**Compact servo motor for positioning axes: product brief**

**Who needs it and why**
- Builders of small packaging and assembly machines need an AC permanent-magnet servo motor with position feedback. It must bolt on where 60 mm motors already fit.

**Performance**
- 250 W: 0.8 N m continuous at 3,000 rpm, 2.4 N m peak
- Smooth at low speed
- Shaft load: 245 N across, at mid-length of the shaft end; 74 N along it, either way
- No brake; the axes are horizontal

**Drive and cables**
- 220 V three-phase drive, 1.25 A continuous and 3.75 A peak, set for eight poles
- Feedback: 5 V supply, 2,500 pulses a turn, with A, B, Z and U, V, W as line pairs
- Plugs: TE 172167-1 (power and earth) and TE 172171-1 (feedback)
- A tug on a cable must not reach its joints

**Mounting**
- Flange 60 mm square, pilot 50 h7, four M5 bolts on a 70 mm circle, put in from behind
- Shaft end 14 h6, its tip 30 mm from the mounting face, 5 x 5 key (DIN 6885), M4 thread in its end

**Limits**
- Length behind the mounting face: 155 mm
- Width: 66 mm; on the cable side, up to 50 mm from the shaft axis
- Mass: 1.8 kg

**Environment**
- Air up to 40 °C, on a 250 x 250 x 6 mm metal plate
- Insulation class F; IP65, except at the cable plugs

**Service**
- The feedback unit can be changed without disturbing rotor or bearings.

**Business**
- 20,000 a year; factory cost at most 45 US dollars
- We are a medium-sized motor works with winding, machining, grinding, presswork and assembly. Regional suppliers cover forging, rubber, sheet metal, castings of all kinds, electronics, plastics, powder metal, profiles, springs and magnets.

---

**What the numbers ask for**

The rating is 0.8 N m × 314 rad/s = 251 W. Eight poles at 3,000 rpm mean 200 Hz in the iron. The drive's current is fixed, so the motor must give its torque from 1.25 A and 3.75 A, with voltage to spare below 220 V. The worst mechanical case is 245 N at 15 mm in front of the mounting face.

**Torque inside a 60 mm square**

1. **Twelve teeth, one coil on each.** A distributed winding has long, crossing end turns that cost copper and length. Nine teeth would use the magnets better, but with eight poles they pull the rotor sideways. Twelve teeth balance the pull at a winding factor of 0.866. The coil ends stand only 3.6 mm above the bases of their insulators.

2. **A stack of 51.5 mm with 80 turns per tooth.** The bore is 30 mm and I assume a working flux of 0.78 T.
   - Torque per ampere: 3 × 0.866 × 0.966 × 320 turns × 0.030 m × 0.0515 m × 0.78 T / √2 = 0.68 N m.
   - Less 0.04 N m of drag, 1.25 A gives 0.82 N m. At 3.75 A, with the flux down to 0.75 T, it gives 2.43 N m.
   - A 50 mm stack would give only 0.79 N m.
   - The line voltage induced at full speed is 0.684 × 314 / √3 = 124 V.
   - The 0.4 mm wire, 0.45 mm over its enamel, fills 71% of each coil's 17.9 mm². A 1.5 mm lane stays open for the winding needle.

3. **Sheets of M400-50A, 0.5 mm thick.** M270-35A would save an estimated 3 W, but it takes 147 sheets in place of 103, in a dearer grade. The cost aim decides for 0.5 mm.

4. **Surface magnets in two offset rows.** Twelve teeth and eight poles give 24 detents a turn, 15° apart. Offsetting the rows by 7.5° sets one against the other, for 3.4% of the torque. Two equal sintered core halves carry the magnets between ribs. A lug and notch set the offset, so no fixture is needed for it. A 0.2 mm glass band holds the magnets and leaves a 0.5 mm air gap.

5. **2.5 mm of creepage between coil and iron.** End insulators 2.5 mm thick, lipped slot liners and T-shaped wedges provide it. The wedge's stem also parts neighbouring coils.

**Carrying the shaft load**

6. **The front bearing locates, the rear one floats.** The load is at the front, and this keeps the shaft end in place as the motor warms.
   - The bearing centres are 83.5 mm apart and the load hangs 24.5 mm in front. The front carries 245 × 108 / 83.5 = 317 N and the rear 72 N.
   - The front bearing passes over the 14 mm shaft end, so its bore must be larger: a 6202, 15 x 35 x 11.
   - The rear one goes through the 30 mm stator bore with the rotor. A 6201 is 32 mm across and would not pass; a 6001, at 28 mm, does.

7. **A wave washer loads the rear bearing.** Pressed by 0.7 mm at 125 N/mm, it gives 87 N, more than the 74 N inward push. With 0.2 mm of length error it may fall to 62 N; the front retainer then takes the rest. An O-ring keeps the sliding outer ring from turning.

8. **The shaft is C45.** Taking the whole 245 N × 24.5 mm = 6.0 N m at the 14.7 mm run-out beside the collar gives 19 MPa. A notch factor of 3 makes it 58 MPa, against a bending fatigue strength of about 250 MPa.

**A body that leaves the bolts free**

9. **An extruded 6063 housing between die-cast ends.** A one-piece cast body needs draft: 1° over 87.5 mm takes 1.5 mm from each side, where the wall at the flats is only 3 mm. An extrusion has none. Its hollow corners clear the 8.5 mm heads of the M5 bolts by 1 mm.

10. **Shrunk and keyed stator.** The stack is 0.08 mm larger than its bore. At 60 K rise, aluminium outgrows steel by 54 × 11e-6 × 60 = 0.036 mm, so 0.044 mm of grip remains, less the tolerances of bore and stack, which have still to be set. A set screw in a groove keys the stack.

11. **Separate screws for shield and cover.** Long tie bolts would save parts, but opening the encoder would then release the rear bearing. Two sets of four M3 screws, set round the axis in opposite hands, avoid this.

**Reading the angle and getting the wires out**

12. **A magnet on the shaft's end, read by one chip.** An optical disc needs centring and a clean, set gap on every motor. The magnet needs only a brass hub and a moulded carrier, and the zero is written electrically. This also serves the cost aim.

13. **Flying leads under two low caps.** The specified plugs are unsealed, so they stay off the body. The power cap stands 12.7 mm high. A 7 mm ferrule on the 6 mm lead cannot pass the 6.2 mm outlet. The earth core has 15 mm of slack, so it is the last to go taut. The fifteen encoder wires make a service loop to a small plug on the board.

14. **Seals.** O-rings seal the spigots, a lip seal the shaft, and a gasket with its own grommet each cap. Sealant closes the holes of the cap screws, which pass through the wall.

**Making it, 20,000 a year**

- Housing: extruded, sawn, bored, tapped, painted
- Flange, shield, encoder cover: die cast in A380, then turned, drilled and painted; pockets core out the thick rings of flange and shield
- Laminations: progressive die; bearing retainer: compound die
- Rotor cores and balance rings: sintered, with holes along the pressing direction
- Caps, end insulators, carrier: moulded, each parting at its foot
- Gaskets: moulded nitrile
- Shaft and hub: turned; the shaft's seats are ground between centres
- Liners: die cut and folded; wedges: cut from profile
- Board: four layers
- Bought: magnets, bearings, seals, springs, screws, leads, plugs, wire and tape

**Order of assembly**

1. Weld the stack; add liners, insulators and pins; wind, wedge, connect and varnish.
2. Heat the housing, slide the stator in from behind along its key screw, and line the bore round the pins with tape.
3. Solder the phase cores through the open rear end, fasten the earth tag and close the power cap.
4. Press rings and cores on the shaft; glue, band and magnetise the magnets; balance; press on the rear bearing.
5. Fit bearing, shim and retainer in the flange, press in the rotor, and add circlip and seal, its lip outwards. Guide this into the stator.
6. Fit the shield with its washer and O-rings.
7. Fit hub, carrier and board; write the zero.
8. Plug in the encoder lead with the cover held off, then close the cover. Service of the encoder reverses steps 7 and 8.

**Check against the brief**

- Continuous and peak torque: calculated 0.82 and 2.43 N m; to be tested. The margins are 1 to 2%, and flux and drag are estimates. If torque falls short, the stack must grow; 17.5 mm of length is free.
- Voltage: 124 V induced at full speed; an estimated 194 V at peak torque, to be tested.
- Low-speed smoothness and feedback signals: to be tested.
- Shaft loads: met; 317 N on the front bearing, against a static rating of about 3.7 kN, and 19 MPa in the shaft, 58 MPa with its notch. With 74 N outwards and up to 112 N of preload, the bearing's equivalent load is 0.56 × 317 + 1.74 × 186 = 501 N; a dynamic rating of about 7.7 kN then gives some 20,000 hours at full speed.
- Length: met, 137.5 mm. Width: met, 60 mm before paint. Cable side: met, 42.7 mm from the axis.
- Mass: estimated 1.55 kg; to be weighed.
- Flange, shaft, plugs and bolt access: met, except that the 5 x 5 key isn't in the model yet and must be added to its keyway; the 14 mm seat of the shaft is 24 mm long up to its run-out.
- Heat, class F: copper loses 3 × 1.25² × 7.5 Ω (41.6 m of wire a phase, warm) = 35 W, and iron and friction about 12 W. The winding is estimated at 98 °C; to be tested. Class F is also still to be proved on the finished winding: the liners are a class F polyester laminate, the wedges class F glass polyester and the end insulators a glass-filled PET moulding grade rated for 155 °C. It may cost more than glass-filled PBT, which is often rated lower. The phase cores behind the coils are rated only 150 °C, so the power lead must change to a grade for 155 °C. There is no temperature sensor, so the drive must limit overload.
- IP65: to be tested; the single shaft lip points outwards, towards the water. Pointing inwards it would only guard the grease, and the bearings are sealed and need no lip to hold that.
- Cable tug: to be tested; the ferrule bears through the grommet on a thin skirt, whose strength is still to be calculated.
- Encoder service: met; the cover's screws end in the shield, whose own four stay tight.
- Cost: not costed; parts and labour must be priced against the 45 dollars. The sheet grade, magnetic encoder, sintered cores and extrusion serve it.

Two more points stay open. The solder pins stand 1.6 mm from the housing wall, which is why it is taped; this insulation must pass a high-voltage test before release. The weld seams bridge the sheets' insulation, so they lie at the outer edge behind teeth; the loss they add is to be measured.

design.py (build123d, millimetres) builds the pieces and their assembly, and ends with product, the parts list, where each made piece names the folder of its shop programs. Its other words: bodies: what moves as one, the first standing still; joins: how the copies of a body hold; joints: a tree, each at 0 in the pose drawn; flexible: thin and springy; cables: drawn only; order: each copy with the way it comes from, and how far; show: about six seconds of the product at work; stands: false if it is held, hung or bolted down; mounted: what a wall, door or bench holds; part_of: the larger machine; in_place: wound, tied or threaded where it sits; carries: the load of its use; yearly: how many are made in a year; spec: the ratings, loads, sizes and flows of such a product; drives: what moves each axis; tools: tool points with their payload. Part 1 of 2:

FILE: design.py
"""AC permanent-magnet servo motor, 60 mm flange: 250 W, 0.8 N m, 3000 rpm, 8 poles, magnetic encoder of 2500 pulses a turn.

Round pieces are built along their own Z, which points to the rear of the motor; their Y points up.
The caps and what lies under them are built along their own X, with Z up. A name in _X is a place along the motor,
measured from the mounting face.
"""
from math import cos, pi, radians, sin, sqrt, tan

from build123d import *


# ---- Body
FRAME = 60
AXIS_HEIGHT = FRAME / 2
FLANGE_L, HOUSING_L, SHIELD_L, COVER_L = 8.5, 87.5, 6, 35.5
HOUSING_X = FLANGE_L
SHIELD_X = HOUSING_X + HOUSING_L
COVER_X = SHIELD_X + SHIELD_L
FLAT_W, HOLLOW_R, EDGE_R = 39, 5, 2  # four flats; the corners between them are hollow, to reach the mounting bolts
SCREW_OUT, SCREW_ACROSS = 27, 16.5  # the body screws stand round the axis like a pinwheel
NOTCH_R = 3.5  # room round their heads
M3, M3_CLEAR, M3_TAP_DRILL = 3, 3.4, 2.5
LEAD_IN = 0.5

# ---- Die castings and mouldings
STOCK = 0.4  # left on cast faces that are machined
RIM_DRAFT, DRAFT_OUT, DRAFT_IN, CAST_R = 1, 1.5, 3, 0.8
MOULD_DRAFT, MOULD_R, SEAT_R = 1, 0.5, 0.2

# ---- Spigots and their O-rings
FRONT_BORE, STATOR_D, COVER_BORE = 53, 54, 53
SPIGOT_L, SPIGOT_PLAY = 5, 0.03
CORD, GLAND_W, GLAND_DEPTH, GLAND_FROM_FACE = 1.5, 2, 1.15, 1.5

# ---- Bearings and shaft seal: bore, outside, width
FRONT_BEARING, REAR_BEARING, SEAL = (15, 35, 11), (12, 28, 8), (15, 30, 5)
FRONT_BEARING_X, REAR_BEARING_X = 4, 89
FRONT_SEAT_D, SEAL_GRIP = FRONT_BEARING[1] - 0.01, 0.2
SHIM = (25, 34.9, 0.2)  # its thickness is chosen at assembly, so that the retainer clamps the outer ring
RETAINER_X = FRONT_BEARING_X + FRONT_BEARING[2] + SHIM[2]
RETAINER_D, RETAINER_BORE, RETAINER_T, RETAINER_PCD, RETAINER_SCREWS = 49, 29, 1.21, 41, 3
WAVE_D, WAVE_BORE, WAVE_T, WAVES = 27, 21, 0.4, 3
WAVE_GAP, WAVE_PRELOAD = 1.5, 0.7  # at 125 N/mm it presses with 87 N, and with 62 to 112 N over 0.2 of length error
CREEP_RING_X = REAR_BEARING_X + REAR_BEARING[2] / 2  # an O-ring in the sliding seat keeps the outer ring from turning
CLIP_GROOVE_D, CLIP_GROOVE_W, CLIP_T = 14.3, 1.1, 1  # DIN 471 for a 15 mm shaft

# ---- Front flange: the usual face of 60 mm servo motors, pilot 50 h7 and four M5 bolts on a 70 mm circle
EAR_T, FLANGE_R = 7.5, 3
PILOT_D, PILOT_H = 50, 3
BOLT_PCD, BOLT_HOLE = 70, 5.5
FLANGE_NOTCH_DEPTH = 5
DISH_D, DISH_DEPTH = 40, 0.5
SEAL_X = DISH_DEPTH - PILOT_H
FLANGE_WEB_BORE = 28
FLANGE_POCKETS, FLANGE_POCKET_R, FLANGE_POCKET_W, FLANGE_POCKET_ARC, FLANGE_POCKET_FLOOR = 6, 22, 4.2, 34, 3
RETAINER_THREAD, RETAINER_DRILL = 6, 8

# ---- Housing
GROOVE_W, GROOVE_R = 1.5, 0.4
GROOVES = ((13.25, 1.2), (10.25, 1.2), (7.25, 0.3))  # height above and below the axis, depth
GROOVE_LIP_R = 0.2
EXTRUDED_BORE = 52
END_THREAD, END_DRILL, TIP_ROOM = 10, 12.5, 1.8
LEAD_HOLE_D, LEAD_HOLE_AT, EARTH_AT = 7, (86.7, 4), (87.7, -6.7)  # under the power cap
LEAD_BUSH = (6, 7.2, 3.5)  # bore, outside, length

# ---- Rear shield
SHIELD_HUB_D, SHIELD_BORE, SHIELD_RING_BORE = 33, 18, 48
SHIELD_POCKETS, SHIELD_POCKET_R, SHIELD_POCKET_W, SHIELD_POCKET_ARC = 4, 20.9, 6.6, 54
SHIELD_FLOOR = REAR_BEARING_X + REAR_BEARING[2] + WAVE_GAP - SHIELD_X

# ---- Encoder cover
COVER_DRAFT, COVER_BARREL_D, COVER_EDGE_R = 0.6, 62, 1
COVER_FRONT_NOTCH, COVER_REAR_NOTCH = 4.7, 6
COVER_END_T, COVER_ROOM_DRAFT, COVER_ROOM_R = 2.2, 1.6, 1.5
COVER_REGISTER_L = SPIGOT_L + 0.5

# ---- Caps
POWER_CAP_X, POWER_CAP, POWER_SEAT = 81.25, (24.5, 26.5, 12.7), 4.5
POWER_CAP_TOP, POWER_CAP_BACK_H, POWER_CAP_SIDE_H = (17.5, 20), 6.5, 4.4
POWER_CAP_R, POWER_CAP_BLEND_R, POWER_RECESS_R = 0.7, 5, 3.3
POWER_CAP_SCREWS = ((-1.85, -9.3), (-1.85, 9.3))
ENCODER_CAP_X, ENCODER_CAP, ENCODER_SEAT = 127.8, (15, 19.5, 8), 5
ENCODER_CAP_R, ENCODER_CAP_EDGE_R, ENCODER_RECESS_R = 2, 1, 3
ENCODER_CAP_SCREWS = ((4.6, -6.8), (-4.6, 6.8))
CAP_WALL, ENCODER_CAP_ROOF, RECESS_WALL = 2.2, 1.5, 1.4
LIMITER_BORE, LIMITER_D, LIMITER_GRIP = 3.2, 4, 0.05  # a steel sleeve takes the load of each screw off the plastic

# ---- Gaskets: each lies in a rebate of its cap, and rises to a grommet round the lead
SKIRT, REBATE = 0.9, 1.2
GASKET_T, GASKET_WEB, GASKET_PLAY = 1.6, 1.4, 0.1
GASKET_SQUEEZE = GASKET_T - REBATE
GROMMET_L, GROMMET_DRAFT, JACKET_GRIP, SADDLE_WALL = 2.7, 2, 0.3, 1.2

# ---- Flying leads, out of the front walls of the caps
POWER_OUTLET, ENCODER_OUTLET = (6, 0, 4.5), (5, -0.5, 3.3)  # diameter of the lead, its place across the cap and its height
OUTLET_PLAY, FERRULE_WALL, FERRULE_L, JACKET_END = 0.2, 0.5, 3, 0.3  # the ferrule is crimped on the jacket, and is wider than the outlet
FERRULE_FROM = SKIRT + GASKET_PLAY + GROMMET_L
JACKET_L = FERRULE_FROM + FERRULE_L + JACKET_END
HARNESS_HOLE_D, HARNESS_HOLE_AT, HARNESS_HOLE_EDGE = 8, (0.5, 0.3), 0.3  # the board's plug, 5 x 2.8, passes it end first with its wires
HARNESS_BUSH = (7, 8.2, 4.5)
LEAD_BEND, PLUG_TURN, POWER_POLES, ENCODER_POLES = 20, 30, (2, 2), (5, 3)
POLE_PITCH, POLE_D, PLUG_RIM, PLUG_BODY_L, PLUG_NOSE_L, BOOT_L = 4.14, 3.6, 0.75, 14, 9.7, 12  # TE Mini-Universal MATE-N-LOK
LATCH_W, LATCH_T, LATCH_LIFT, LATCH_HOOK = 3.4, 1, 1.8, 1
TAG_D, TAG_BORE, TAG_T, TAG_NECK, TAG_BARREL, TAG_TURN = 5.5, 3.2, 0.5, 3.5, (1.4, 2.6, 4), 80
LOCK_WASHER = (3.2, 6, 0.4)

# ---- Stator
STACK_X, SHEET_T, SHEETS = 26, 0.5, 103
STACK_L = SHEETS * SHEET_T
STACK_END_X = STACK_X + STACK_L
SHRINK_FIT = 0.08
SLOTS, STATOR_BORE = 12, 30
SLOT_PITCH = 360 / SLOTS
TOOTH_W, TOOTH_TIP, TOOTH_ROOT, SLOT_MOUTH, SLOT_R = 3.5, 16, 24, 2.2, 0.4
WELD_NOTCHES, WELD_NOTCH_D = 4, 2
# the tip of a screw, set flush, is the key along which the stack slides in; the screw is then turned down onto the floor of the notch
LOCK_X, LOCK_SCREW_L, LOCK_NOTCH_W, LOCK_SUNK = 76, 4, 3.3, 0.3
LOCK_FLOOR = FRAME / 2 - LOCK_SCREW_L - LOCK_SUNK
# 2.5 mm of creepage lie between coil and iron: at the ends along the insulators, and at the mouths round the wedge and the liner's lip
LINER_T, LINER_LIP, LINER_PLAY = 0.2, 1.7, 0.02
LINED = LINER_T + LINER_PLAY
WEDGE_T, WEDGE_STEM, WEDGE_PLAY, WEDGE_R, WEDGE_OVERHANG = 0.8, 1.2, 0.04, 0.25, 1.5
INSULATOR_D, INSULATOR_BORE, INSULATOR_T, INSULATOR_H = 52.6, 30.2, 2.5, 6.5
INSULATOR_WALL_D, INSULATOR_WALL_GAP, INSULATOR_DRAFT = 52.2, 0.05, 0.5
WOUND_L = STACK_L + 2 * INSULATOR_T
PIN_D, PIN_L, PIN_HOLE, PIN_DEPTH, PIN_R, PIN_BOSS_D = 1, 6.5, 0.9, 3, 24.9, 2.3
PHASE_ANGLES, STAR_ANGLE = (120, 150, 180), 60  # the teeth that carry the pins U, V, W and the star point
TAPE_X, TAPE_W, TAPE_T, TAPE_FROM, TAPE_ARC = 78.5, 12, 0.25, 95, 335  # it lines the housing round the pins, and ends at each side of the lead bush
COIL_FROM, COIL_TO = TOOTH_TIP + LINED + WEDGE_T + 2 * WEDGE_PLAY, 23.7
NEEDLE_LANE = 1.5  # left between two coils for a winding needle of 1.2; the wedge's stem then parts the phases there

# ---- Rotor
POLES, ROW_OFFSET = 8, 7.5
CORE_D, CORE_BORE, CORE_FIT = 23, 16, 0.03
CORE_L, RIB_W, RIB_H = STACK_L / 2, 0.9, 0.6
LUG, LUG_H, LUG_PLAY, LUG_DRAFT = (2.4, 2.2), 0.8, 0.05, 10
MAGNET_T, MAGNET_EDGE, MAGNET_ARC, GLUE_LINE = 2.75, 0.9, 40, 0.05
MAGNET_END_PLAY = 0.25  # a magnet drops in between the balance rings even where the core halves sinter short
MAGNET_L = CORE_L - MAGNET_END_PLAY
ROTOR_D = CORE_D + 2 * (GLUE_LINE + MAGNET_T)
BAND_T = 0.2
RING_D, RING_T, RING_HOLES, RING_HOLE_D, RING_PCD = 28, 6, 12, 2.5, 22

# ---- Shaft: 14 h6 with a keyway for a DIN 6885 key 5 x 5
SHAFT_D, SHAFT_OUT, SHAFT_END_L = 14, 30, 25.5
KEY_W, KEY_DEPTH, KEY_L = 5, 3, 22
END_SCREW, END_SCREW_THREAD, END_SCREW_DRILL, END_SCREW_DEPTH = 4, 22, 3.3, 25
RELIEF_W, RELIEF_DEPTH = 1.5, 0.15  # run-outs for the grinding wheel
SEAL_LAND_D, SEAL_RAMP, BEARING_FIT = 14.98, 1, 0.01
COLLAR_D, NECK_D, STUB_D, STUB_PLAY = 19, 15, 8, 0.02
STUB_X = REAR_BEARING_X + REAR_BEARING[2] + 1
CENTRE_HOLE_D = 3

# ---- Encoder
HUB_X, HUB_D, HUB_L, HUB_BORE_L, HUB_VENT_D, HUB_EDGE = 104.5, 14, 10, 7, 4, 0.3
SET_SCREW_Z, SET_SCREW_L, SET_SCREW_ANGLES = 4.5, 3, (0, 90)
SENSOR_MAGNET_D, SENSOR_MAGNET_T = 6, 2
CARRIER_D, CARRIER_H, CARRIER_WALL, CARRIER_BORE = 35, 14.7, 1.6, 15.2
CARRIER_SPIGOT_L, CARRIER_PLAY = 2, 0.1
CARRIER_EAR_PCD, CARRIER_EAR_D, CARRIER_EAR_T, CARRIER_EAR_HOLE, CARRIER_HEAD_ROOM = 40, 6.8, 3, 3.2, 6.2
BOARD_T, BOARD_SCREW_GRID, BOARD_HOLE = 1.6, (24, 15), 2.4
BOARD_BOSS_D, BOARD_PILOT_D, BOARD_PILOT_DEPTH, BOSS_CORE_D = 4.6, 1.8, 6.5, 2.8
PEG_PCD, PEG_HOLE, PEG_PLAY, PEG_POST_D = 30.4, 1.5, 0.05, 2.6  # two pegs centre the sensor on the shaft
BOARD_X = COVER_X + CARRIER_H
HEADER, HEADER_Y, PLUG, PLUG_DEPTH, PLUG_GRIP = (17, 2.9, 4.25), -11.5, (15.6, 1.9, 5), 2.95, 0.04  # JST SH, 15 poles
PLUG_BACK, HEADER_POLES, HEADER_PITCH = (18, 2.8, 1), 15, 1

# ---- Winding, with magnets at 80 C
TURNS, WIRE_D, ENAMELLED_D, WINDING_FACTOR = 80, 0.4, 0.45, 0.866  # laid in layers, the enamelled wire fills 71 % of a coil's 17.9 mm2
RATED_TESLA, PEAK_TESLA = 0.78, 0.75  # the working flux in the gap; at peak current the teeth begin to saturate
DRAG_TORQUE = 0.04  # N m that iron, seal and bearings take at full speed
SKEW_FACTOR = cos(radians(ROW_OFFSET * POLES / 4))
TORQUE_PER_AMP_TESLA = 3 * WINDING_FACTOR * SKEW_FACTOR * TURNS * SLOTS / 3 * STATOR_BORE * STACK_L * 1e-6 / sqrt(2)
RATED_AMPS, PEAK_AMPS, RATED_RPM = 1.25, 3.75, 3000
RATED_TORQUE = TORQUE_PER_AMP_TESLA * RATED_AMPS * RATED_TESLA - DRAG_TORQUE
PEAK_TORQUE = TORQUE_PER_AMP_TESLA * PEAK_AMPS * PEAK_TESLA - DRAG_TORQUE
TURN_LENGTH = 2 * (WOUND_L + TOOTH_W) + 10
COIL_GRAMS = TURNS * TURN_LENGTH * pi * WIRE_D**2 / 4 * 8.96e-3

BOTTOM = (Align.CENTER, Align.CENTER, Align.MIN)
TOP = (Align.CENTER, Align.CENTER, Align.MAX)


# ======== Sketches and features that several pieces share
def lean(height, angle):
    """How far a wall of that height leans at that angle."""
    return height * tan(radians(angle))


def level(z):
    return Plane.XY.offset(z)


def level_down(z):
    """The plane at z, looking toward -Z."""
    return Plane((0, 0, z), x_dir=(1, 0, 0), z_dir=(0, 0, -1))


def half_section(*points):
    """A profile through (radius, z) points, to be revolved about Z."""
    with BuildSketch(Plane.XZ) as section:
        with BuildLine():
            Polyline(*points, close=True)
        make_face()
    return section.sketch


def drafted_round(diameter, tip, root, draft):
    """Half section of a cast boss or core that has this diameter at its tip and grows toward its root."""
    return half_section((0, tip), (diameter / 2, tip), (diameter / 2 + lean(abs(root - tip), draft), root), (0, root))


def ring_section(bore, outside, z0, z1):
    return half_section((bore / 2, z0), (outside / 2, z0), (outside / 2, z1), (bore / 2, z1))


def spigot_cut(bore, face, length, way, inner):
    """What the lathe takes off a casting to leave a face and, from it along way, a spigot with its O-ring groove."""
    r, root, end = (bore - SPIGOT_PLAY) / 2, bore / 2 - GLAND_DEPTH, face + way * length
    near, far = face + way * GLAND_FROM_FACE, face + way * (GLAND_FROM_FACE + GLAND_W)
    return half_section((FRAME, face), (r, face), (r, near), (root, near), (root, far), (r, far), (r, end - way * LEAD_IN),
                        (r - LEAD_IN, end), (inner / 2, end), (inner / 2, end + way * length), (FRAME, end + way * length))


def pinwheel(hand):
    """The four body screws: hand -1 for those of flange and shield, 1 for those of the cover."""
    x, y = hand * SCREW_OUT, SCREW_ACROSS
    return [(x, y), (-y, x), (-x, -y), (y, -x)]


def blind_hole(diameter, depth, drill, drill_depth):
    """Half section of a tapped blind hole that goes down from z = 0: thread, core hole and the drill's point."""
    return half_section((0, 0), (diameter / 2, 0), (diameter / 2, -depth), (drill / 2, -depth), (drill / 2, -drill_depth),
                        (0, -drill_depth - lean(drill / 2, 31)))


def tapped_hole(*sizes):
    with BuildPart() as hole:
        revolve(blind_hole(*sizes), Axis.Z)
    return hole.part


def body_outline(plane, across=FRAME):
    """The section that housing, shield and the back of the flange share."""
    with BuildSketch(plane) as outline:
        Rectangle(across, FLAT_W)
        Rectangle(FLAT_W, across)
        corners = outline.vertices().group_by(lambda v: round(Vector(v).length, 3))
        fillet(corners[0], HOLLOW_R)
        fillet(outline.vertices().group_by(lambda v: round(Vector(v).length, 3))[-1], EDGE_R)
    return outline.sketch


def kidney_pockets(plane, count, radius, width, arc):
    """Pockets that core out a thick ring and leave ribs, one of them on the X axis."""
    with BuildSketch(plane) as pockets:
        with BuildLine(mode=Mode.PRIVATE) as path:
            CenterArc((0, 0), radius, 180 / count - arc / 2, arc)
        with PolarLocations(0, count):
            SlotArc(path.edge(), width)
    return pockets.sketch


def cover_notches(plane):
    """Room for four screw heads at the corners of the cover."""
    size = 4 * NOTCH_R
    with BuildSketch(plane) as notches:
        with PolarLocations(0, 4), Locations((-SCREW_OUT - NOTCH_R, SCREW_ACROSS + NOTCH_R)):
            RectangleRounded(size, size, NOTCH_R)
    return notches.sketch


def edges_at(builder, z):
    return builder.edges().filter_by(lambda e: abs(e.bounding_box().min.Z - z) < 1e-3 and abs(e.bounding_box().max.Z - z) < 1e-3)


def rim_at(builder, z, rank=-1):
    """The widest full circle at that height, or the one of that rank."""
    return edges_at(builder, z).filter_by(GeomType.CIRCLE).filter_by(lambda e: e.is_closed).sort_by(SortBy.RADIUS)[rank]


# ======== Body
def flange_notches():
    """Room for the heads of the flange screws, open to the sides."""
    with BuildPart() as notches:
        with BuildSketch(level(-STOCK)):
            with PolarLocations(0, 4), Locations((-SCREW_OUT - NOTCH_R, SCREW_ACROSS)):
                SlotCenterToCenter(2 * NOTCH_R, 2 * NOTCH_R)
        extrude(amount=FLANGE_NOTCH_DEPTH + STOCK, taper=DRAFT_IN)
    return notches.part


def front_flange_casting():
    face, back, hub_end = -STOCK, FLANGE_L + STOCK, RETAINER_X + STOCK
    with BuildPart() as casting:
        # ears, and behind them a step in the outline of the housing
        with BuildSketch(level(face)):
            Rectangle(FRAME + 10, FRAME + 10)
        extrude(amount=EAR_T - face)
        extrude(body_outline(level(EAR_T), FRAME + 0.6), amount=back - EAR_T, taper=DRAFT_OUT)
        fillet(edges_at(casting, EAR_T).filter_by(lambda e: e.length < FRAME), CAST_R)
        with BuildSketch(level(face)):
            RectangleRounded(FRAME, FRAME, FLANGE_R)
        extrude(amount=hub_end, taper=RIM_DRAFT, mode=Mode.INTERSECT)
        # pilot in front, spigot behind
        revolve(drafted_round(PILOT_D + 2 * STOCK, -PILOT_H - STOCK, face, DRAFT_IN), Axis.Z)
        revolve(drafted_round(FRONT_BORE + 2 * STOCK, hub_end, back, DRAFT_OUT), Axis.Z)
        # cored seats of seal and bearing
        waist, seat_depth = FRONT_BEARING_X + STOCK, FRONT_BEARING[2] + SHIM[2]
        revolve(drafted_round(FLANGE_WEB_BORE - 2 * STOCK, waist, -PILOT_H - STOCK, DRAFT_IN), Axis.Z, mode=Mode.SUBTRACT)
        revolve(drafted_round(FRONT_BEARING[1] - 2 * STOCK - 2 * lean(seat_depth, DRAFT_IN), waist, hub_end, DRAFT_IN), Axis.Z, mode=Mode.SUBTRACT)
        # pockets between the bearing hub and the spigot
        extrude(kidney_pockets(level_down(hub_end), FLANGE_POCKETS, FLANGE_POCKET_R, FLANGE_POCKET_W, FLANGE_POCKET_ARC),
                amount=hub_end - FLANGE_POCKET_FLOOR, taper=DRAFT_IN, mode=Mode.SUBTRACT)
        fillet(edges_at(casting, FLANGE_POCKET_FLOOR), CAST_R)
        fillet([rim_at(casting, face), rim_at(casting, back), rim_at(casting, waist)], CAST_R)
        add(flange_notches(), mode=Mode.SUBTRACT)
        # cored bolt holes
        cored = BOLT_HOLE / 2 - STOCK
        with Locations(level(face)), PolarLocations(BOLT_PCD / 2, 4, 45):
            Cone(cored, cored - lean(EAR_T - face, DRAFT_IN), EAR_T - face, align=BOTTOM, mode=Mode.SUBTRACT)
    return casting.part


def make_front_flange():
    pilot, dish, seal, web, seat = (d / 2 for d in (PILOT_D, DISH_D, SEAL[1], FLANGE_WEB_BORE, FRONT_SEAT_D))
    with BuildPart() as flange:
        add(front_flange_casting())
        # mounting face, pilot and the seats of seal and bearing
        revolve(half_section((FRAME, 0), (pilot, 0), (pilot, LEAD_IN - PILOT_H), (pilot - LEAD_IN, -PILOT_H), (dish + DISH_DEPTH, -PILOT_H),
                             (dish, SEAL_X), (seal + LEAD_IN, SEAL_X), (seal, SEAL_X + LEAD_IN), (seal, SEAL_X + SEAL[2]), (web, SEAL_X + SEAL[2]),
                             (web, FRONT_BEARING_X), (seat, FRONT_BEARING_X), (seat, RETAINER_X - LEAD_IN), (seat + LEAD_IN, RETAINER_X),
                             (seat + LEAD_IN, RETAINER_X + 1), (0, RETAINER_X + 1), (0, -PILOT_H - 1), (FRAME, -PILOT_H - 1)), Axis.Z, mode=Mode.SUBTRACT)
        revolve(spigot_cut(FRONT_BORE, FLANGE_L, RETAINER_X - FLANGE_L, 1, FRONT_BEARING[1]), Axis.Z, mode=Mode.SUBTRACT)
        with PolarLocations(BOLT_PCD / 2, 4, 45):
            Hole(BOLT_HOLE / 2)
        with Locations(*pinwheel(-1)):
            Hole(M3_CLEAR / 2)
        retainer_hole = tapped_hole(M3, RETAINER_THREAD, M3_TAP_DRILL, RETAINER_DRILL)
        with Locations(level(RETAINER_X)), PolarLocations(RETAINER_PCD / 2, RETAINER_SCREWS):
            add(retainer_hole, mode=Mode.SUBTRACT)
    return flange.part


def housing_outline():
    """The outside of the extruded profile, with its grooves on both sides."""
    outline = body_outline(Plane.XY)
    with BuildSketch() as profile:
        add(outline)
        for height, depth in GROOVES:
            with GridLocations(FRAME, 2 * height, 2, 2):
                RectangleRounded(2 * depth, GROOVE_W, min(GROOVE_R, depth / 3), mode=Mode.SUBTRACT)
        lips = profile.vertices().filter_by(lambda v: abs(abs(v.X) - FRAME / 2) < 1e-3 and abs(v.Y) < FLAT_W / 2 - EDGE_R - 1)
        fillet(lips, GROOVE_LIP_R * 0.9)
    return profile.sketch


def housing_top(x, y=0):
    """The top face of the housing at the motor's x, in the housing's coordinates, with the axes of a cap."""
    return Plane((y, FRAME / 2, x - HOUSING_X), x_dir=(0, 0, 1), z_dir=(0, 1, 0))


def make_housing():
    front, rear, shoulder = FRONT_BORE / 2, STATOR_D / 2, STACK_X - HOUSING_X
    end_hole = tapped_hole(M3, END_THREAD, M3_TAP_DRILL, END_DRILL)
    with BuildPart() as housing:
        extrude(housing_outline(), amount=HOUSING_L)
        # one bore for both spigots and the stator, which stops on the shoulder
        revolve(half_section((0, 0), (front + LEAD_IN, 0), (front, 2 * LEAD_IN), (front, shoulder), (rear, shoulder), (rear, HOUSING_L - 2 * LEAD_IN),
                             (rear + LEAD_IN, HOUSING_L), (0, HOUSING_L)), Axis.Z, mode=Mode.SUBTRACT)
        with Locations(*[end.location * Rot(X=turn) for x, y in pinwheel(-1) for end, turn in ((Plane((x, y, 0)), 180), (Plane((x, y, HOUSING_L)), 0))]):
            add(end_hole, mode=Mode.SUBTRACT)
        # room for the tips of the cover screws
        with Locations(level(HOUSING_L)), Locations(*pinwheel(1)):
            Cone(0, TIP_ROOM, TIP_ROOM, align=TOP, mode=Mode.SUBTRACT)
        # under the power cap: the way of the leads, the earth screw, the stator's lock screw and the cap's screws
        with Locations(housing_top(*LEAD_HOLE_AT)):
            CounterSinkHole(LEAD_HOLE_D / 2, LEAD_HOLE_D / 2 + LEAD_IN, FRAME / 4, 90)
        with Locations(housing_top(*EARTH_AT), housing_top(LOCK_X), *[housing_top(POWER_CAP_X + x, y) for x, y in POWER_CAP_SCREWS]):
            Hole(M3 / 2, FRAME / 4)
    return housing.part


def rear_shield_casting():
    front, back, hub_end = -STOCK, SHIELD_L + STOCK, REAR_BEARING_X - SHIELD_X - STOCK
    spigot_end, ring_end, waist = front - SPIGOT_L, back + SPIGOT_L, SHIELD_FLOOR - STOCK
    with BuildPart() as casting:
        extrude(body_outline(level(front)), amount=back - front, taper=RIM_DRAFT)
        # spigot and bearing hub in front, a ring for the cover behind
        revolve(drafted_round(STATOR_D + 2 * STOCK, spigot_end, front, DRAFT_IN), Axis.Z)
        revolve(drafted_round(SHIELD_HUB_D + 2 * STOCK, hub_end, spigot_end, DRAFT_IN), Axis.Z)
        revolve(drafted_round(COVER_BORE + 2 * STOCK, ring_end, back, DRAFT_IN), Axis.Z)
        revolve(drafted_round(SHIELD_RING_BORE - 2 * STOCK - 2 * lean(SPIGOT_L, DRAFT_IN), back, ring_end, DRAFT_IN), Axis.Z, mode=Mode.SUBTRACT)
        # cored bearing seat and centre hole
        revolve(drafted_round(REAR_BEARING[1] - 2 * STOCK - 2 * lean(waist - hub_end, DRAFT_IN), waist, hub_end, DRAFT_IN), Axis.Z, mode=Mode.SUBTRACT)
        revolve(drafted_round(SHIELD_BORE - 2 * STOCK - 2 * lean(back - waist, DRAFT_IN), waist, back, DRAFT_IN), Axis.Z, mode=Mode.SUBTRACT)
        fillet([rim_at(casting, front), rim_at(casting, back), rim_at(casting, back, -2), rim_at(casting, waist)], CAST_R)
        # pockets between hub and spigot
        extrude(kidney_pockets(level(spigot_end), SHIELD_POCKETS, SHIELD_POCKET_R, SHIELD_POCKET_W, SHIELD_POCKET_ARC),
                amount=SHIELD_FLOOR - spigot_end, taper=DRAFT_IN, mode=Mode.SUBTRACT)
        fillet(edges_at(casting, SHIELD_FLOOR), CAST_R)
    return casting.part


def make_rear_shield():
    seat, bore, ring, hub_end = REAR_BEARING[1] / 2 + BEARING_FIT, SHIELD_BORE / 2, SHIELD_RING_BORE / 2, REAR_BEARING_X - SHIELD_X
    gland = CREEP_RING_X - SHIELD_X
    with BuildPart() as shield:
        add(rear_shield_casting())
        revolve(spigot_cut(STATOR_D, 0, SPIGOT_L, -1, SHIELD_HUB_D), Axis.Z, mode=Mode.SUBTRACT)
        revolve(spigot_cut(COVER_BORE, SHIELD_L, SPIGOT_L, 1, SHIELD_HUB_D), Axis.Z, mode=Mode.SUBTRACT)
        # the hub's face, the sliding seat of the bearing, the encoder's pilot and the face that the encoder stands on
        revolve(half_section((0, hub_end - 1), (ring, hub_end - 1), (ring, hub_end), (seat + LEAD_IN, hub_end), (seat, hub_end + LEAD_IN), (seat, SHIELD_FLOOR),
                             (bore, SHIELD_FLOOR), (bore, SHIELD_L - LEAD_IN), (bore + LEAD_IN, SHIELD_L), (ring, SHIELD_L),
                             (ring, SHIELD_L + SPIGOT_L + 1), (0, SHIELD_L + SPIGOT_L + 1)), Axis.Z, mode=Mode.SUBTRACT)
        revolve(ring_section(SHIELD_BORE, REAR_BEARING[1] + 2 * GLAND_DEPTH, gland - GLAND_W / 2, gland + GLAND_W / 2), Axis.Z, mode=Mode.SUBTRACT)
        with Locations(*pinwheel(-1)):
            Hole(M3_CLEAR / 2)
        with Locations(*pinwheel(1)):
            Hole(M3 / 2)
        with PolarLocations(CARRIER_EAR_PCD / 2, 2):
            Hole(M3 / 2)
    return shield.part


def cover_outline(plane):
    """The four flats, with the round wall of the cup showing between them."""
    with BuildSketch(plane) as outline:
        Circle(COVER_BARREL_D / 2)
        Rectangle(FRAME - 2 * EDGE_R, FRAME - 2 * EDGE_R, mode=Mode.INTERSECT)
        Rectangle(FRAME, FLAT_W)
        Rectangle(FLAT_W, FRAME)
        fillet(outline.vertices().filter_by(lambda v: abs(Vector(v).length - COVER_BARREL_D / 2) < 1e-3), LEAD_IN)
        fillet(outline.vertices().group_by(lambda v: round(Vector(v).length, 3))[-1], EDGE_R)
    return outline.sketch


def cover_top(x=0, y=0):
    """The drafted top face of the cover at (x, y) of the encoder cap, in the cover's coordinates."""
    z, slope = ENCODER_CAP_X - COVER_X, radians(COVER_DRAFT)
    under_cap = Plane((0, FRAME / 2 - lean(z + STOCK, COVER_DRAFT), z), x_dir=(0, -sin(slope), cos(slope)), z_dir=(0, cos(slope), sin(slope)))
    return Plane(under_cap.location * Pos(x, y))


def cover_front_notches():
    """Room over the heads of the shield screws."""
    with BuildPart() as notches:
        extrude(cover_notches(level(-STOCK)), amount=COVER_FRONT_NOTCH + STOCK, taper=DRAFT_OUT)
    return notches.part


def encoder_cover_casting():
    mouth, floor = -STOCK, COVER_L - COVER_END_T
    with BuildPart() as casting:
        extrude(cover_outline(level(mouth)), amount=COVER_L - mouth, taper=COVER_DRAFT)
        # notches for its own screws behind; every edge of the closed end is rounded
        extrude(cover_notches(level_down(COVER_L)), amount=COVER_REAR_NOTCH, taper=DRAFT_OUT, mode=Mode.SUBTRACT)
        crown = casting.edges().filter_by(lambda e: e.bounding_box().min.Z > COVER_L - COVER_REAR_NOTCH - 1e-3 and e.bounding_box().size.Z > 1)
        fillet(crown.filter_by(lambda e: max(abs(e.center().X), abs(e.center().Y)) > SCREW_OUT + 2), COVER_EDGE_R + 0.2)
        fillet(edges_at(casting, COVER_L), COVER_EDGE_R)
        add(cover_front_notches(), mode=Mode.SUBTRACT)
        # the room of the encoder
        revolve(drafted_round(COVER_BORE - 2 * STOCK - 2 * lean(floor - mouth, COVER_ROOM_DRAFT), floor, mouth, COVER_ROOM_DRAFT), Axis.Z, mode=Mode.SUBTRACT)
        fillet(edges_at(casting, floor), COVER_ROOM_R)
    return casting.part


def make_encoder_cover():
    register = COVER_BORE / 2
    with BuildPart() as cover:
        add(encoder_cover_casting())
        revolve(half_section((0, -1), (FRAME, -1), (FRAME, 0), (register + LEAD_IN, 0), (register, 2 * LEAD_IN), (register, COVER_REGISTER_L),
                             (register - 1, COVER_REGISTER_L + 1), (0, COVER_REGISTER_L + 1)), Axis.Z, mode=Mode.SUBTRACT)
        with Locations(*pinwheel(1)):
            Hole(M3_CLEAR / 2, COVER_L)
        with Locations(cover_top(*HARNESS_HOLE_AT)):
            CounterSinkHole(HARNESS_HOLE_D / 2, HARNESS_HOLE_D / 2 + HARNESS_HOLE_EDGE, FRAME / 4, 90)
        with Locations(*[cover_top(*at) for at in ENCODER_CAP_SCREWS]):
            Hole(M3 / 2, FRAME / 4)
    return cover.part


# ======== Caps
def sharp_edges(builder):
    """The sharp edges of a cap or of its room, but for those of the open side."""
    def sharp(edge):
        first, second = (face.normal_at(edge @ 0.5) for face in builder.faces() if edge in face.edges())
        return first.get_angle(second) > 5 and edge.bounding_box().max.Z > 0.1
    return builder.edges().filter_by(sharp)


def power_recesses(plane, radius):
    """Round both screws of the power cap, open to its sides."""
    with BuildSketch(plane) as recesses:
        with Locations(*[(x, y + (radius if y > 0 else -radius)) for x, y in POWER_CAP_SCREWS]):
            SlotCenterToCenter(2 * radius, 2 * radius, rotation=90)
    return recesses.sketch


def encoder_recesses(plane, radius):
    """Round both screws of the encoder cap, open to its corners."""
    with BuildSketch(plane) as recesses:
        with Locations(*[(x + (radius if x > 0 else -radius), y + (radius if y > 0 else -radius)) for x, y in ENCODER_CAP_SCREWS]):
            RectangleRounded(4 * radius, 4 * radius, radius)
    return recesses.sketch


def rim_outline(cap, corner, recesses, inset):
    """The foot of a cap, drawn in by that much; it passes inside the sleeves of the screws."""
    round_the_screws = recesses(Plane.XY, LIMITER_D / 2 + inset)
    with BuildSketch() as outline:
        RectangleRounded(cap[0] - 2 * inset, cap[1] - 2 * inset, max(corner - inset, MOULD_R))
        add(round_the_screws, mode=Mode.SUBTRACT)
    return outline.sketch


def arch(x, y, height, radius):
    """The section at x of an arch over a lead that lies at that height."""
    foot, shoulder = radius / cos(radians(GROMMET_DRAFT)) + lean(height, GROMMET_DRAFT), Vector(radius, 0).rotate(Axis.Z, GROMMET_DRAFT)
    left, right = ((y + side * shoulder.X, height + shoulder.Y) for side in (-1, 1))
    with BuildSketch(Plane.YZ.offset(x)) as section:
        with BuildLine():
            Polyline(left, (y - foot, 0), (y + foot, 0), right)
            ThreePointArc(right, (y, height + radius), left)
        make_face()
    return section.sketch


def saddle(cap, outlet):
    """The front wall is thicker here, to bear on the whole grommet."""
    _, y, height = outlet
    with BuildPart() as block:
        with BuildSketch(), Locations((-cap[0] / 2, y)):
            Rectangle(2 * (FERRULE_FROM - lean(height, MOULD_DRAFT)), 2 * (height + SADDLE_WALL))
        extrude(amount=cap[2], taper=-MOULD_DRAFT)
    return block.part


def doorway(cap, outlet):
    """A slot for the lead through the skirt and a seat for the grommet behind it, open at the foot so that the cap lifts off alone."""
    lead, y, height = outlet
    front = -cap[0] / 2
    slot, seat = arch(front - 1, y, height, (lead + OUTLET_PLAY) / 2), arch(front, y, height, height)
    with BuildPart() as way_out:
        extrude(seat, amount=FERRULE_FROM + LEAD_IN, dir=(1, 0, 0))
        split(bisect_by=Plane((front + SKIRT, 0, 0), z_dir=Vector(1, 0, 0).rotate(Axis.Y, MOULD_DRAFT)))
        extrude(slot, amount=FERRULE_FROM, dir=(1, 0, 0))
    return way_out.part


def power_cap_block(wall):
    """The power cap as a solid or, less its wall, the room inside it."""
    length, width, height = POWER_CAP
    back, side = length / 2 - lean(POWER_CAP_BACK_H, MOULD_DRAFT), width / 2 - lean(POWER_CAP_SIDE_H, MOULD_DRAFT)
    with BuildPart() as block:
        with BuildSketch():
            Rectangle(length - 2 * wall, width - 2 * wall)
        extrude(amount=height - wall, taper=MOULD_DRAFT)
        slopes = ((Vector(back, 0, POWER_CAP_BACK_H), Vector(POWER_CAP_TOP[0] - length / 2, 0, height), Vector(0, -1, 0)),
                  (Vector(0, side, POWER_CAP_SIDE_H), Vector(0, POWER_CAP_TOP[1] / 2, height), Vector(1, 0, 0)),
                  (Vector(0, -side, POWER_CAP_SIDE_H), Vector(0, -POWER_CAP_TOP[1] / 2, height), Vector(-1, 0, 0)))
        for low, high, along in slopes:
            split(bisect_by=Plane(low, z_dir=(high - low).cross(along)).offset(-wall), keep=Keep.BOTTOM)
    return block.part


def make_power_cap():
    height = POWER_CAP[2]
    with BuildPart() as cap:
        add(power_cap_block(0))
        fillet(edges_at(cap, POWER_CAP_SIDE_H), POWER_CAP_BLEND_R)
        fillet(sharp_edges(cap), POWER_CAP_R)
        with BuildPart(mode=Mode.SUBTRACT) as room:
            add(power_cap_block(CAP_WALL))
            extrude(power_recesses(level(0), POWER_RECESS_R + RECESS_WALL), amount=height, taper=-MOULD_DRAFT, mode=Mode.SUBTRACT)
            add(saddle(POWER_CAP, POWER_OUTLET), mode=Mode.SUBTRACT)
            fillet(sharp_edges(room), MOULD_R)
        with BuildPart(mode=Mode.SUBTRACT) as recesses:
            extrude(power_recesses(level(POWER_SEAT), POWER_RECESS_R), amount=height, taper=-MOULD_DRAFT)
            fillet(edges_at(recesses, POWER_SEAT), SEAT_R)
        extrude(rim_outline(POWER_CAP, POWER_CAP_R, power_recesses, SKIRT), amount=REBATE, mode=Mode.SUBTRACT)
        add(doorway(POWER_CAP, POWER_OUTLET), mode=Mode.SUBTRACT)
        with Locations(*POWER_CAP_SCREWS):
            Hole((LIMITER_D - LIMITER_GRIP) / 2)
    return cap.part


def make_encoder_cap():
    length, width, height = ENCODER_CAP
    with BuildPart() as cap:
        with BuildSketch():
            RectangleRounded(length, width, ENCODER_CAP_R)
        extrude(amount=height, taper=MOULD_DRAFT)
        fillet(edges_at(cap, height), ENCODER_CAP_EDGE_R)
        with BuildPart(mode=Mode.SUBTRACT) as room:
            with BuildSketch():
                Rectangle(length - 2 * CAP_WALL, width - 2 * CAP_WALL)
            extrude(amount=height - ENCODER_CAP_ROOF, taper=MOULD_DRAFT)
            extrude(encoder_recesses(level(0), ENCODER_RECESS_R + RECESS_WALL - 0.1), amount=height, taper=-MOULD_DRAFT, mode=Mode.SUBTRACT)
            add(saddle(ENCODER_CAP, ENCODER_OUTLET), mode=Mode.SUBTRACT)
            fillet(sharp_edges(room), MOULD_R)
        with BuildPart(mode=Mode.SUBTRACT) as recesses:
            extrude(encoder_recesses(level(ENCODER_SEAT), ENCODER_RECESS_R), amount=height, taper=-MOULD_DRAFT)
            fillet(edges_at(recesses, ENCODER_SEAT), SEAT_R)
        extrude(rim_outline(ENCODER_CAP, ENCODER_CAP_R, encoder_recesses, SKIRT), amount=REBATE, mode=Mode.SUBTRACT)
        add(doorway(ENCODER_CAP, ENCODER_OUTLET), mode=Mode.SUBTRACT)
        with Locations(*ENCODER_CAP_SCREWS):
            Hole((LIMITER_D - LIMITER_GRIP) / 2)
    return cap.part


def grommet_bore(cap, outlet, lead_out=0):
    """The hole for the lead in a gasket, or the pin that forms it."""
    lead, y, height = outlet
    with BuildPart() as bore:
        with BuildSketch(Plane.YZ.offset(FERRULE_FROM - cap[0] / 2)), Locations((y, height + GASKET_SQUEEZE / 2)):
            Circle((lead - JACKET_GRIP) / 2)
        extrude(amount=-GROMMET_L - lead_out)
    return bore.part


def cap_gasket(cap, corner, recesses, outlet):
    """Frame and grommet in one moulding, drawn free: half of the squeeze lies in the cap and half in the body."""
    _, y, height = outlet
    inset, free = SKIRT + GASKET_PLAY, height + GASKET_SQUEEZE / 2
    with BuildPart() as gasket:
        extrude(rim_outline(cap, corner, recesses, inset), amount=GASKET_T)
        extrude(rim_outline(cap, corner, recesses, inset + GASKET_WEB), amount=GASKET_T, mode=Mode.SUBTRACT)
        extrude(arch(inset - cap[0] / 2, y, free, free), amount=GROMMET_L, dir=(1, 0, 0))
        add(grommet_bore(cap, outlet), mode=Mode.SUBTRACT)
    return gasket.part


def make_power_gasket():
    return cap_gasket(POWER_CAP, POWER_CAP_R, power_recesses, POWER_OUTLET)


def make_encoder_gasket():
    return cap_gasket(ENCODER_CAP, ENCODER_CAP_R, encoder_recesses, ENCODER_OUTLET)


# ======== Stator
def on_tooth(along, across, side):
    """A point of the slot on the X axis, given along and across the tooth on that side of it."""
    point = Vector(along, -side * across).rotate(Axis.Z, side * SLOT_PITCH / 2)
    return point.X, point.Y


def slot_wall(inset, lip):
    """Corners of the slot on the X axis, from under one tooth tip round to the other; inset moves them inward."""
    flank, tip, root = TOOTH_W / 2 + inset, TOOTH_TIP + inset, TOOTH_ROOT - inset
    half = [(tip, TOOTH_W / 2 + lip), (tip, flank), (root, flank)]
    return [*(on_tooth(*p, -1) for p in half), (root / cos(radians(SLOT_PITCH / 2)), 0), *(on_tooth(*p, 1) for p in half[::-1])]


def toothed_ring(outside, bore):
    """Yoke and teeth, with a tooth on the X axis."""
    with BuildSketch() as slot:
        with BuildLine():
            wall = FilletPolyline(*slot_wall(0, TOOTH_W / 2), radius=SLOT_R)
            Line(wall @ 1, wall @ 0)
        make_face()
        with Locations((TOOTH_TIP, 0)):
            Rectangle(2 * SLOT_MOUTH, SLOT_MOUTH)
    with BuildSketch() as ring:
        Circle(outside / 2)
        Circle(bore / 2, mode=Mode.SUBTRACT)
        with PolarLocations(0, SLOTS, SLOT_PITCH / 2):
            add(slot.sketch, mode=Mode.SUBTRACT)
    return ring.sketch


def key_notch():
    """The groove that runs on the tip of the lock screw."""
    with BuildSketch() as notch, Locations((0, LOCK_FLOOR)):
        Rectangle(LOCK_NOTCH_W, LOCK_SCREW_L, align=(Align.CENTER, Align.MIN))
    return notch.sketch


def make_stator_lamination():
    teeth = toothed_ring(STATOR_D + SHRINK_FIT, STATOR_BORE)
    with BuildPart() as lamination:
        extrude(teeth, amount=SHEET_T)
        with PolarLocations(STATOR_D / 2, WELD_NOTCHES, SLOT_PITCH):
            Hole(WELD_NOTCH_D / 2)
        extrude(key_notch(), amount=SHEET_T, mode=Mode.SUBTRACT)
    return lamination.part


def make_slot_liner():
    with BuildPart() as liner:
        with BuildSketch():
            with BuildLine():
                FilletPolyline(*slot_wall(LINER_PLAY + LINER_T / 2, LINER_LIP), radius=1.5 * LINER_T)
            trace(line_width=LINER_T)
        extrude(amount=WOUND_L)
    return liner.part


def wedge_section():
    """A T in the slot on the X axis: its head lies on the liner's lips and shuts the mouth, and its stem stands between the two coils."""
    slant = radians(SLOT_PITCH / 2)
    under, over, flank = TOOTH_TIP + LINED + WEDGE_PLAY, COIL_FROM - WEDGE_PLAY, TOOTH_W / 2 + LINED + WEDGE_PLAY
    neck, tip = ((along - WEDGE_STEM / 2 * sin(slant)) / cos(slant) for along in (over, TOOTH_ROOT - LINED - WEDGE_PLAY))
    left, right = ([on_tooth(under, flank, side), on_tooth(over, flank, side), (neck, side * WEDGE_STEM / 2), (tip, side * WEDGE_STEM / 2)] for side in (1, -1))
    with BuildSketch() as section:
        with BuildLine():
            Polyline((under / cos(slant), 0), *right, *left[::-1], close=True)
        make_face()
        fillet(section.vertices().group_by(Axis.X)[0], WEDGE_R)
    return section.sketch


def make_slot_wedge():
    with BuildPart() as wedge:
        extrude(wedge_section(), amount=WOUND_L + 2 * WEDGE_OVERHANG)
    return wedge.part

def make_end_insulator():
    rise = INSULATOR_H - INSULATOR_T
    with BuildPart() as insulator:
        extrude(toothed_ring(INSULATOR_D, INSULATOR_BORE), amount=INSULATOR_T)
        # a wall outside the coils
        with BuildSketch(level(INSULATOR_T)):
            Circle(INSULATOR_WALL_D / 2)
        wall = extrude(amount=rise, taper=INSULATOR_DRAFT, mode=Mode.PRIVATE)
        with BuildSketch(level_down(INSULATOR_H)):
            RegularPolygon(TOOTH_ROOT + INSULATOR_WALL_GAP + lean(rise, INSULATOR_DRAFT), SLOTS, major_radius=False, rotation=SLOT_PITCH / 2)
        room = extrude(amount=rise, taper=INSULATOR_DRAFT, mode=Mode.PRIVATE)
        add(wall - room)
        # a cheek on each tooth tip keeps the turns out of the wedge's way
        with BuildSketch(level(INSULATOR_T)):
            with PolarLocations(COIL_FROM - INSULATOR_WALL_GAP, SLOTS):
                Rectangle(TOOTH_W, TOOTH_W - 2 * INSULATOR_WALL_GAP, align=(Align.MAX, Align.CENTER))
            Circle(INSULATOR_BORE / 2, mode=Mode.SUBTRACT)
        extrude(amount=rise, taper=INSULATOR_DRAFT)
        # bosses for the solder pins
        pins = [Rot(Z=angle) * Pos(PIN_R, 0) for angle in (*PHASE_ANGLES, STAR_ANGLE)]
        with BuildSketch(level(INSULATOR_T)):
            with Locations(*pins):
                Circle(PIN_BOSS_D / 2)
        extrude(amount=rise, taper=INSULATOR_DRAFT)
        with Locations(level(INSULATOR_H)), Locations(*pins):
            Hole(PIN_HOLE / 2, PIN_DEPTH)
        extrude(key_notch(), amount=INSULATOR_H, taper=-INSULATOR_DRAFT, mode=Mode.SUBTRACT)
    return insulator.part


def coil_build(radius):
    """Thickness of a coil at that radius: from the liner to the needle's lane."""
    return lean(radius, SLOT_PITCH / 2) - NEEDLE_LANE / 2 / cos(radians(SLOT_PITCH / 2)) - TOOTH_W / 2 - LINED


def make_coil():
    """The turns round the tooth on the X axis; z = 0 is the middle of the stack."""
    width, length = TOOTH_W + 2 * LINED, WOUND_L
    with BuildPart() as coil:
        for radius in (COIL_FROM, COIL_TO):
            with BuildSketch(Plane.YZ.offset(radius)):
                RectangleRounded(width + 2 * coil_build(radius), length + 2 * coil_build(radius), coil_build(radius) + 1)
        loft(ruled=True)
        Box(FRAME, width, length, mode=Mode.SUBTRACT)
    return coil.part


def make_housing_tape():
    with BuildPart() as tape:
        revolve(ring_section(STATOR_D - 2 * TAPE_T, STATOR_D, 0, TAPE_W), Axis.Z, TAPE_ARC)
    return tape.part


# ======== Rotor
def shaft_steps():
    """Diameter, front and rear of each step of the shaft."""
    clip, collar, ring = FRONT_BEARING_X - CLIP_GROOVE_W, FRONT_BEARING_X + FRONT_BEARING[2], STACK_X - RING_T
    return {"end": (SHAFT_D, -SHAFT_OUT, SHAFT_END_L - SHAFT_OUT),
            "seal land": (SEAL_LAND_D, SHAFT_END_L - SHAFT_OUT + SEAL_RAMP, clip),
            "front seat": (FRONT_BEARING[0] + BEARING_FIT, clip, collar),
            "collar": (COLLAR_D, collar, ring),
            "core seat": (CORE_BORE + CORE_FIT, ring, STACK_END_X + RING_T + LEAD_IN),
            "neck": (NECK_D, STACK_END_X + RING_T + LEAD_IN, REAR_BEARING_X),
            "rear seat": (REAR_BEARING[0] + BEARING_FIT, REAR_BEARING_X, STUB_X),
            "stub": (STUB_D - STUB_PLAY, STUB_X, HUB_X + HUB_BORE_L)}


def shaft_grooves():
    """Root diameter, front and width of the circlip groove and of the run-outs beside the ground seats."""
    steps = shaft_steps()
    ahead = [(d - 2 * RELIEF_DEPTH, rear - RELIEF_W, RELIEF_W) for d, _, rear in (steps["end"], steps["front seat"])]
    behind = [(d - 2 * RELIEF_DEPTH, front, RELIEF_W) for d, front, _ in (steps["core seat"], steps["rear seat"])]
    return [(CLIP_GROOVE_D, FRONT_BEARING_X - CLIP_GROOVE_W, CLIP_GROOVE_W), *ahead, *behind]


def shaft_contour():
    """(radius, z) from the tip to the encoder stub, with the lead-ins."""
    points = []
    for name, (d, front, rear) in shaft_steps().items():
        points += [(d / 2 - LEAD_IN, front), (d / 2, front + LEAD_IN)] if name == "end" else [(d / 2, front)]
        points += [(d / 2, rear - LEAD_IN * (name in ("core seat", "rear seat", "stub")))]
        points += [(d / 2 - LEAD_IN, rear)] if name in ("rear seat", "stub") else []
    return points


def make_shaft():
    contour = shaft_contour()
    end = contour[-1][1]
    screw_hole = tapped_hole(END_SCREW, END_SCREW_THREAD, END_SCREW_DRILL, END_SCREW_DEPTH)
    with BuildPart() as shaft:
        revolve(half_section((0, -SHAFT_OUT), *contour, (0, end)), Axis.Z)
        for root, front, width in shaft_grooves():
            revolve(ring_section(root, COLLAR_D, front, front + width), Axis.Z, mode=Mode.SUBTRACT)
        # the keyway runs out through the tip
        with BuildSketch(Plane((KEY_DEPTH - SHAFT_D / 2, 0, -SHAFT_OUT), x_dir=(0, 0, 1), z_dir=(-1, 0, 0))):
            SlotOverall(2 * KEY_L, KEY_W)
        extrude(amount=KEY_DEPTH, mode=Mode.SUBTRACT)
        with Locations(level_down(-SHAFT_OUT)):
            add(screw_hole, mode=Mode.SUBTRACT)
        # 60 degree centres at both ends
        for z, way, radius in ((-SHAFT_OUT, 1, END_SCREW / 2 + LEAD_IN), (end, -1, CENTRE_HOLE_D / 2)):
            revolve(half_section((0, z), (radius, z), (0, z + way * lean(radius, 60))), Axis.Z, mode=Mode.SUBTRACT)
    return shaft.part


def core_outline():
    """A rib stands between each two magnets."""
    with BuildSketch() as outline:
        Circle(CORE_D / 2)
        with PolarLocations(CORE_D / 2, POLES, 180 / POLES - ROW_OFFSET / 2):
            RectangleRounded(2 * RIB_H, RIB_W, SEAT_R)
    return outline.sketch


def rotor_core_compact(bore):
    """One of two equal halves, as pressed. Face to face, the lug of each enters the notch of the other and sets the offset of the rows."""
    middle = (CORE_D + CORE_BORE) / 4
    with BuildPart() as compact:
        extrude(core_outline(), amount=CORE_L)
        with BuildSketch(level(CORE_L)), Locations((0, middle)):
            Rectangle(*LUG)
        extrude(amount=LUG_H, taper=LUG_DRAFT)
        with BuildSketch(level_down(CORE_L)), Locations((0, middle)):
            Rectangle(LUG[0] + 2 * LUG_PLAY, CORE_D - CORE_BORE)
        extrude(amount=LUG_H + SEAT_R, taper=LUG_DRAFT, mode=Mode.SUBTRACT)
        Hole(bore / 2)
    return compact.part


def make_rotor_core():
    with BuildPart() as core:
        add(rotor_core_compact(CORE_BORE))
        with Locations(level(CORE_L), level_down(0)):
            Cone(0, CORE_BORE / 2 + LEAD_IN, CORE_BORE / 2 + LEAD_IN, align=TOP, mode=Mode.SUBTRACT)
    return core.part


def make_balance_ring():
    with BuildPart() as ring:
        revolve(ring_section(CORE_BORE, RING_D, 0, RING_T), Axis.Z)
        # putty goes into these holes when the rotor is balanced
        with PolarLocations(RING_PCD / 2, RING_HOLES):
            Hole(RING_HOLE_D / 2)
    return ring.part


def make_rotor_magnet():
    """A loaf on the X axis: thick in the middle and thin at the edges, for a sine-shaped field."""
    inner = CORE_D / 2 + GLUE_LINE
    edge = [[Vector(r, 0).rotate(Axis.Z, side * MAGNET_ARC / 2) for side in (-1, 1)] for r in (inner, inner + MAGNET_EDGE)]
    with BuildPart() as magnet:
        with BuildSketch():
            with BuildLine():
                ThreePointArc(edge[0][0], (inner, 0), edge[0][1])
                ThreePointArc(edge[1][0], (inner + MAGNET_T, 0), edge[1][1])
                Line(edge[0][0], edge[1][0])
                Line(edge[0][1], edge[1][1])
            make_face()
        extrude(amount=MAGNET_L)
    return magnet.part


def plain_ring(bore, outside, length):
    with BuildPart() as ring:
        revolve(ring_section(bore, outside, 0, length), Axis.Z)
    return ring.part


def make_magnet_band():
    return plain_ring(ROTOR_D, ROTOR_D + 2 * BAND_T, STACK_L)


def make_bearing_retainer():
    with BuildPart() as retainer:
        revolve(ring_section(RETAINER_BORE, RETAINER_D, 0, RETAINER_T), Axis.Z)
        with PolarLocations(RETAINER_PCD / 2, RETAINER_SCREWS):
            Hole(M3_CLEAR / 2)
    return retainer.part


# ======== Encoder
def on_hub(angle, radius):
    """Where a set screw stands at that radius, looking outward."""
    return Rot(Z=angle) * Pos(radius, 0, SET_SCREW_Z) * Rot(Y=90)


def make_encoder_hub():
    r, bore, vent, pocket, edge = HUB_D / 2, STUB_D / 2, HUB_VENT_D / 2, (SENSOR_MAGNET_D + GLUE_LINE) / 2, HUB_EDGE
    with BuildPart() as hub:
        revolve(half_section((bore + edge, 0), (r - edge, 0), (r, edge), (r, HUB_L - edge), (r - edge, HUB_L), (pocket + edge, HUB_L), (pocket, HUB_L - edge),
                             (pocket, HUB_L - SENSOR_MAGNET_T), (vent, HUB_L - SENSOR_MAGNET_T), (vent, HUB_BORE_L), (bore, HUB_BORE_L), (bore, edge)), Axis.Z)
        with Locations(*[on_hub(angle, r) for angle in SET_SCREW_ANGLES]):
            Hole(M3 / 2, r - 2)
    return hub.part


def make_encoder_carrier():
    wall, r, scallop, slope = CARRIER_WALL, CARRIER_D / 2, CARRIER_HEAD_ROOM / 2, lean(CARRIER_H, MOULD_DRAFT)
    ears, bosses, pegs = PolarLocations(CARRIER_EAR_PCD / 2, 2), GridLocations(*BOARD_SCREW_GRID, 2, 2), PolarLocations(PEG_PCD / 2, 2, 90)
    with BuildPart() as carrier:
        Cone(r, r - slope, CARRIER_H, align=BOTTOM)
        # the room round the hub, less the bosses and posts for the board and the walls of two scallops
        with BuildPart(mode=Mode.SUBTRACT) as room:
            revolve(drafted_round(CARRIER_D - 2 * (wall + slope), wall, CARRIER_H, MOULD_DRAFT), Axis.Z)
            with ears:
                Cone(scallop + wall + slope, scallop + wall, CARRIER_H, align=BOTTOM, mode=Mode.SUBTRACT)
            with bosses:
                Cone(BOARD_BOSS_D / 2 + slope, BOARD_BOSS_D / 2, CARRIER_H, align=BOTTOM, mode=Mode.SUBTRACT)
            with pegs:
                Cone(PEG_POST_D / 2 + slope, PEG_POST_D / 2, CARRIER_H, align=BOTTOM, mode=Mode.SUBTRACT)
            fillet(edges_at(room, wall), MOULD_R)
        with pegs, Locations(level(CARRIER_H)):
            Cylinder((PEG_HOLE - PEG_PLAY) / 2, BOARD_T, align=BOTTOM)
        chamfer(edges_at(carrier, CARRIER_H + BOARD_T), HUB_EDGE)
        # two ears, with scallops above them for the heads of their screws
        with ears:
            Cone(scallop, scallop + slope, CARRIER_H, align=BOTTOM, mode=Mode.SUBTRACT)
            Cone(CARRIER_EAR_D / 2, CARRIER_EAR_D / 2 - lean(CARRIER_EAR_T, MOULD_DRAFT), CARRIER_EAR_T, align=BOTTOM)
            Hole(CARRIER_EAR_HOLE / 2)
        # the spigot that centres it in the shield
        Cylinder((SHIELD_BORE - CARRIER_PLAY) / 2, CARRIER_SPIGOT_L, align=TOP)
        chamfer(edges_at(carrier, -CARRIER_SPIGOT_L), HUB_EDGE)
        Hole(CARRIER_BORE / 2)
        # the bosses have pilot holes above and are cored out from below
        cored = CARRIER_H - BOARD_PILOT_DEPTH - wall
        with bosses:
            Cone(BOSS_CORE_D / 2, BOSS_CORE_D / 2 - lean(cored, MOULD_DRAFT), cored, align=BOTTOM, mode=Mode.SUBTRACT)
            with Locations(level(CARRIER_H)):
                Hole(BOARD_PILOT_D / 2, BOARD_PILOT_DEPTH)
    return carrier.part


def board_outline():
    with BuildSketch() as outline:
        Circle(CARRIER_D / 2)
        with PolarLocations(CARRIER_EAR_PCD / 2, 2):
            Circle(CARRIER_HEAD_ROOM / 2, mode=Mode.SUBTRACT)
    return outline.sketch


def make_encoder_board():
    with BuildPart() as board:
        extrude(board_outline(), amount=BOARD_T)
        with GridLocations(*BOARD_SCREW_GRID, 2, 2):
            Hole(BOARD_HOLE / 2)
        with PolarLocations(PEG_PCD / 2, 2, 90):
            Hole(PEG_HOLE / 2)
    return board.part


# ======== Bought parts, to their catalogue sizes
def headed_screw(d, length, head_d, head_h, crown, key):
    """The head stands on z = 0. It has a hexagon socket of that key, or without one a cross recess."""
    with BuildPart() as screw:
        Cylinder(head_d / 2, head_h, align=BOTTOM)
        fillet(edges_at(screw, head_h), crown)
        Cylinder(d / 2, length, align=TOP)
        chamfer(edges_at(screw, -length), 0.12 * d)
        with BuildSketch(level(head_h)):
            if key:
                RegularPolygon(key / 2, 6, major_radius=False)
            else:
                Rectangle(head_d / 2, d / 5)
                Rectangle(d / 5, head_d / 2)
        extrude(amount=-0.55 * head_h, mode=Mode.SUBTRACT)
    return screw.part


def make_cap_screw(length):
    return headed_screw(M3, length, 5.5, 3, 0.3, 2.5)


def make_retainer_screw():
    return headed_screw(M3, 6, 5.7, 1.65, 1.4, 2)


def make_earth_screw():
    return headed_screw(M3, 4, 5.6, 2.4, 1.2, None)


def make_board_screw():
    return headed_screw(2.2, 6.5, 4.2, 1.8, 0.7, None)


def make_set_screw(length):
    with BuildPart() as screw:
        Cylinder(M3 / 2, length, align=TOP)
        chamfer(edges_at(screw, -length), 0.36)
        with BuildSketch():
            RegularPolygon(0.75, 6, major_radius=False)
        extrude(amount=-1.2, mode=Mode.SUBTRACT)
    return screw.part


def make_bearing_inner(bore, outside, width):
    with BuildPart() as ring:
        revolve(ring_section(bore, bore + 0.32 * (outside - bore), 0, width), Axis.Z)
        with Locations(level(width / 2)):
            Torus((bore + outside) / 4, 0.15 * (outside - bore) + 0.02, mode=Mode.SUBTRACT)
    return ring.part
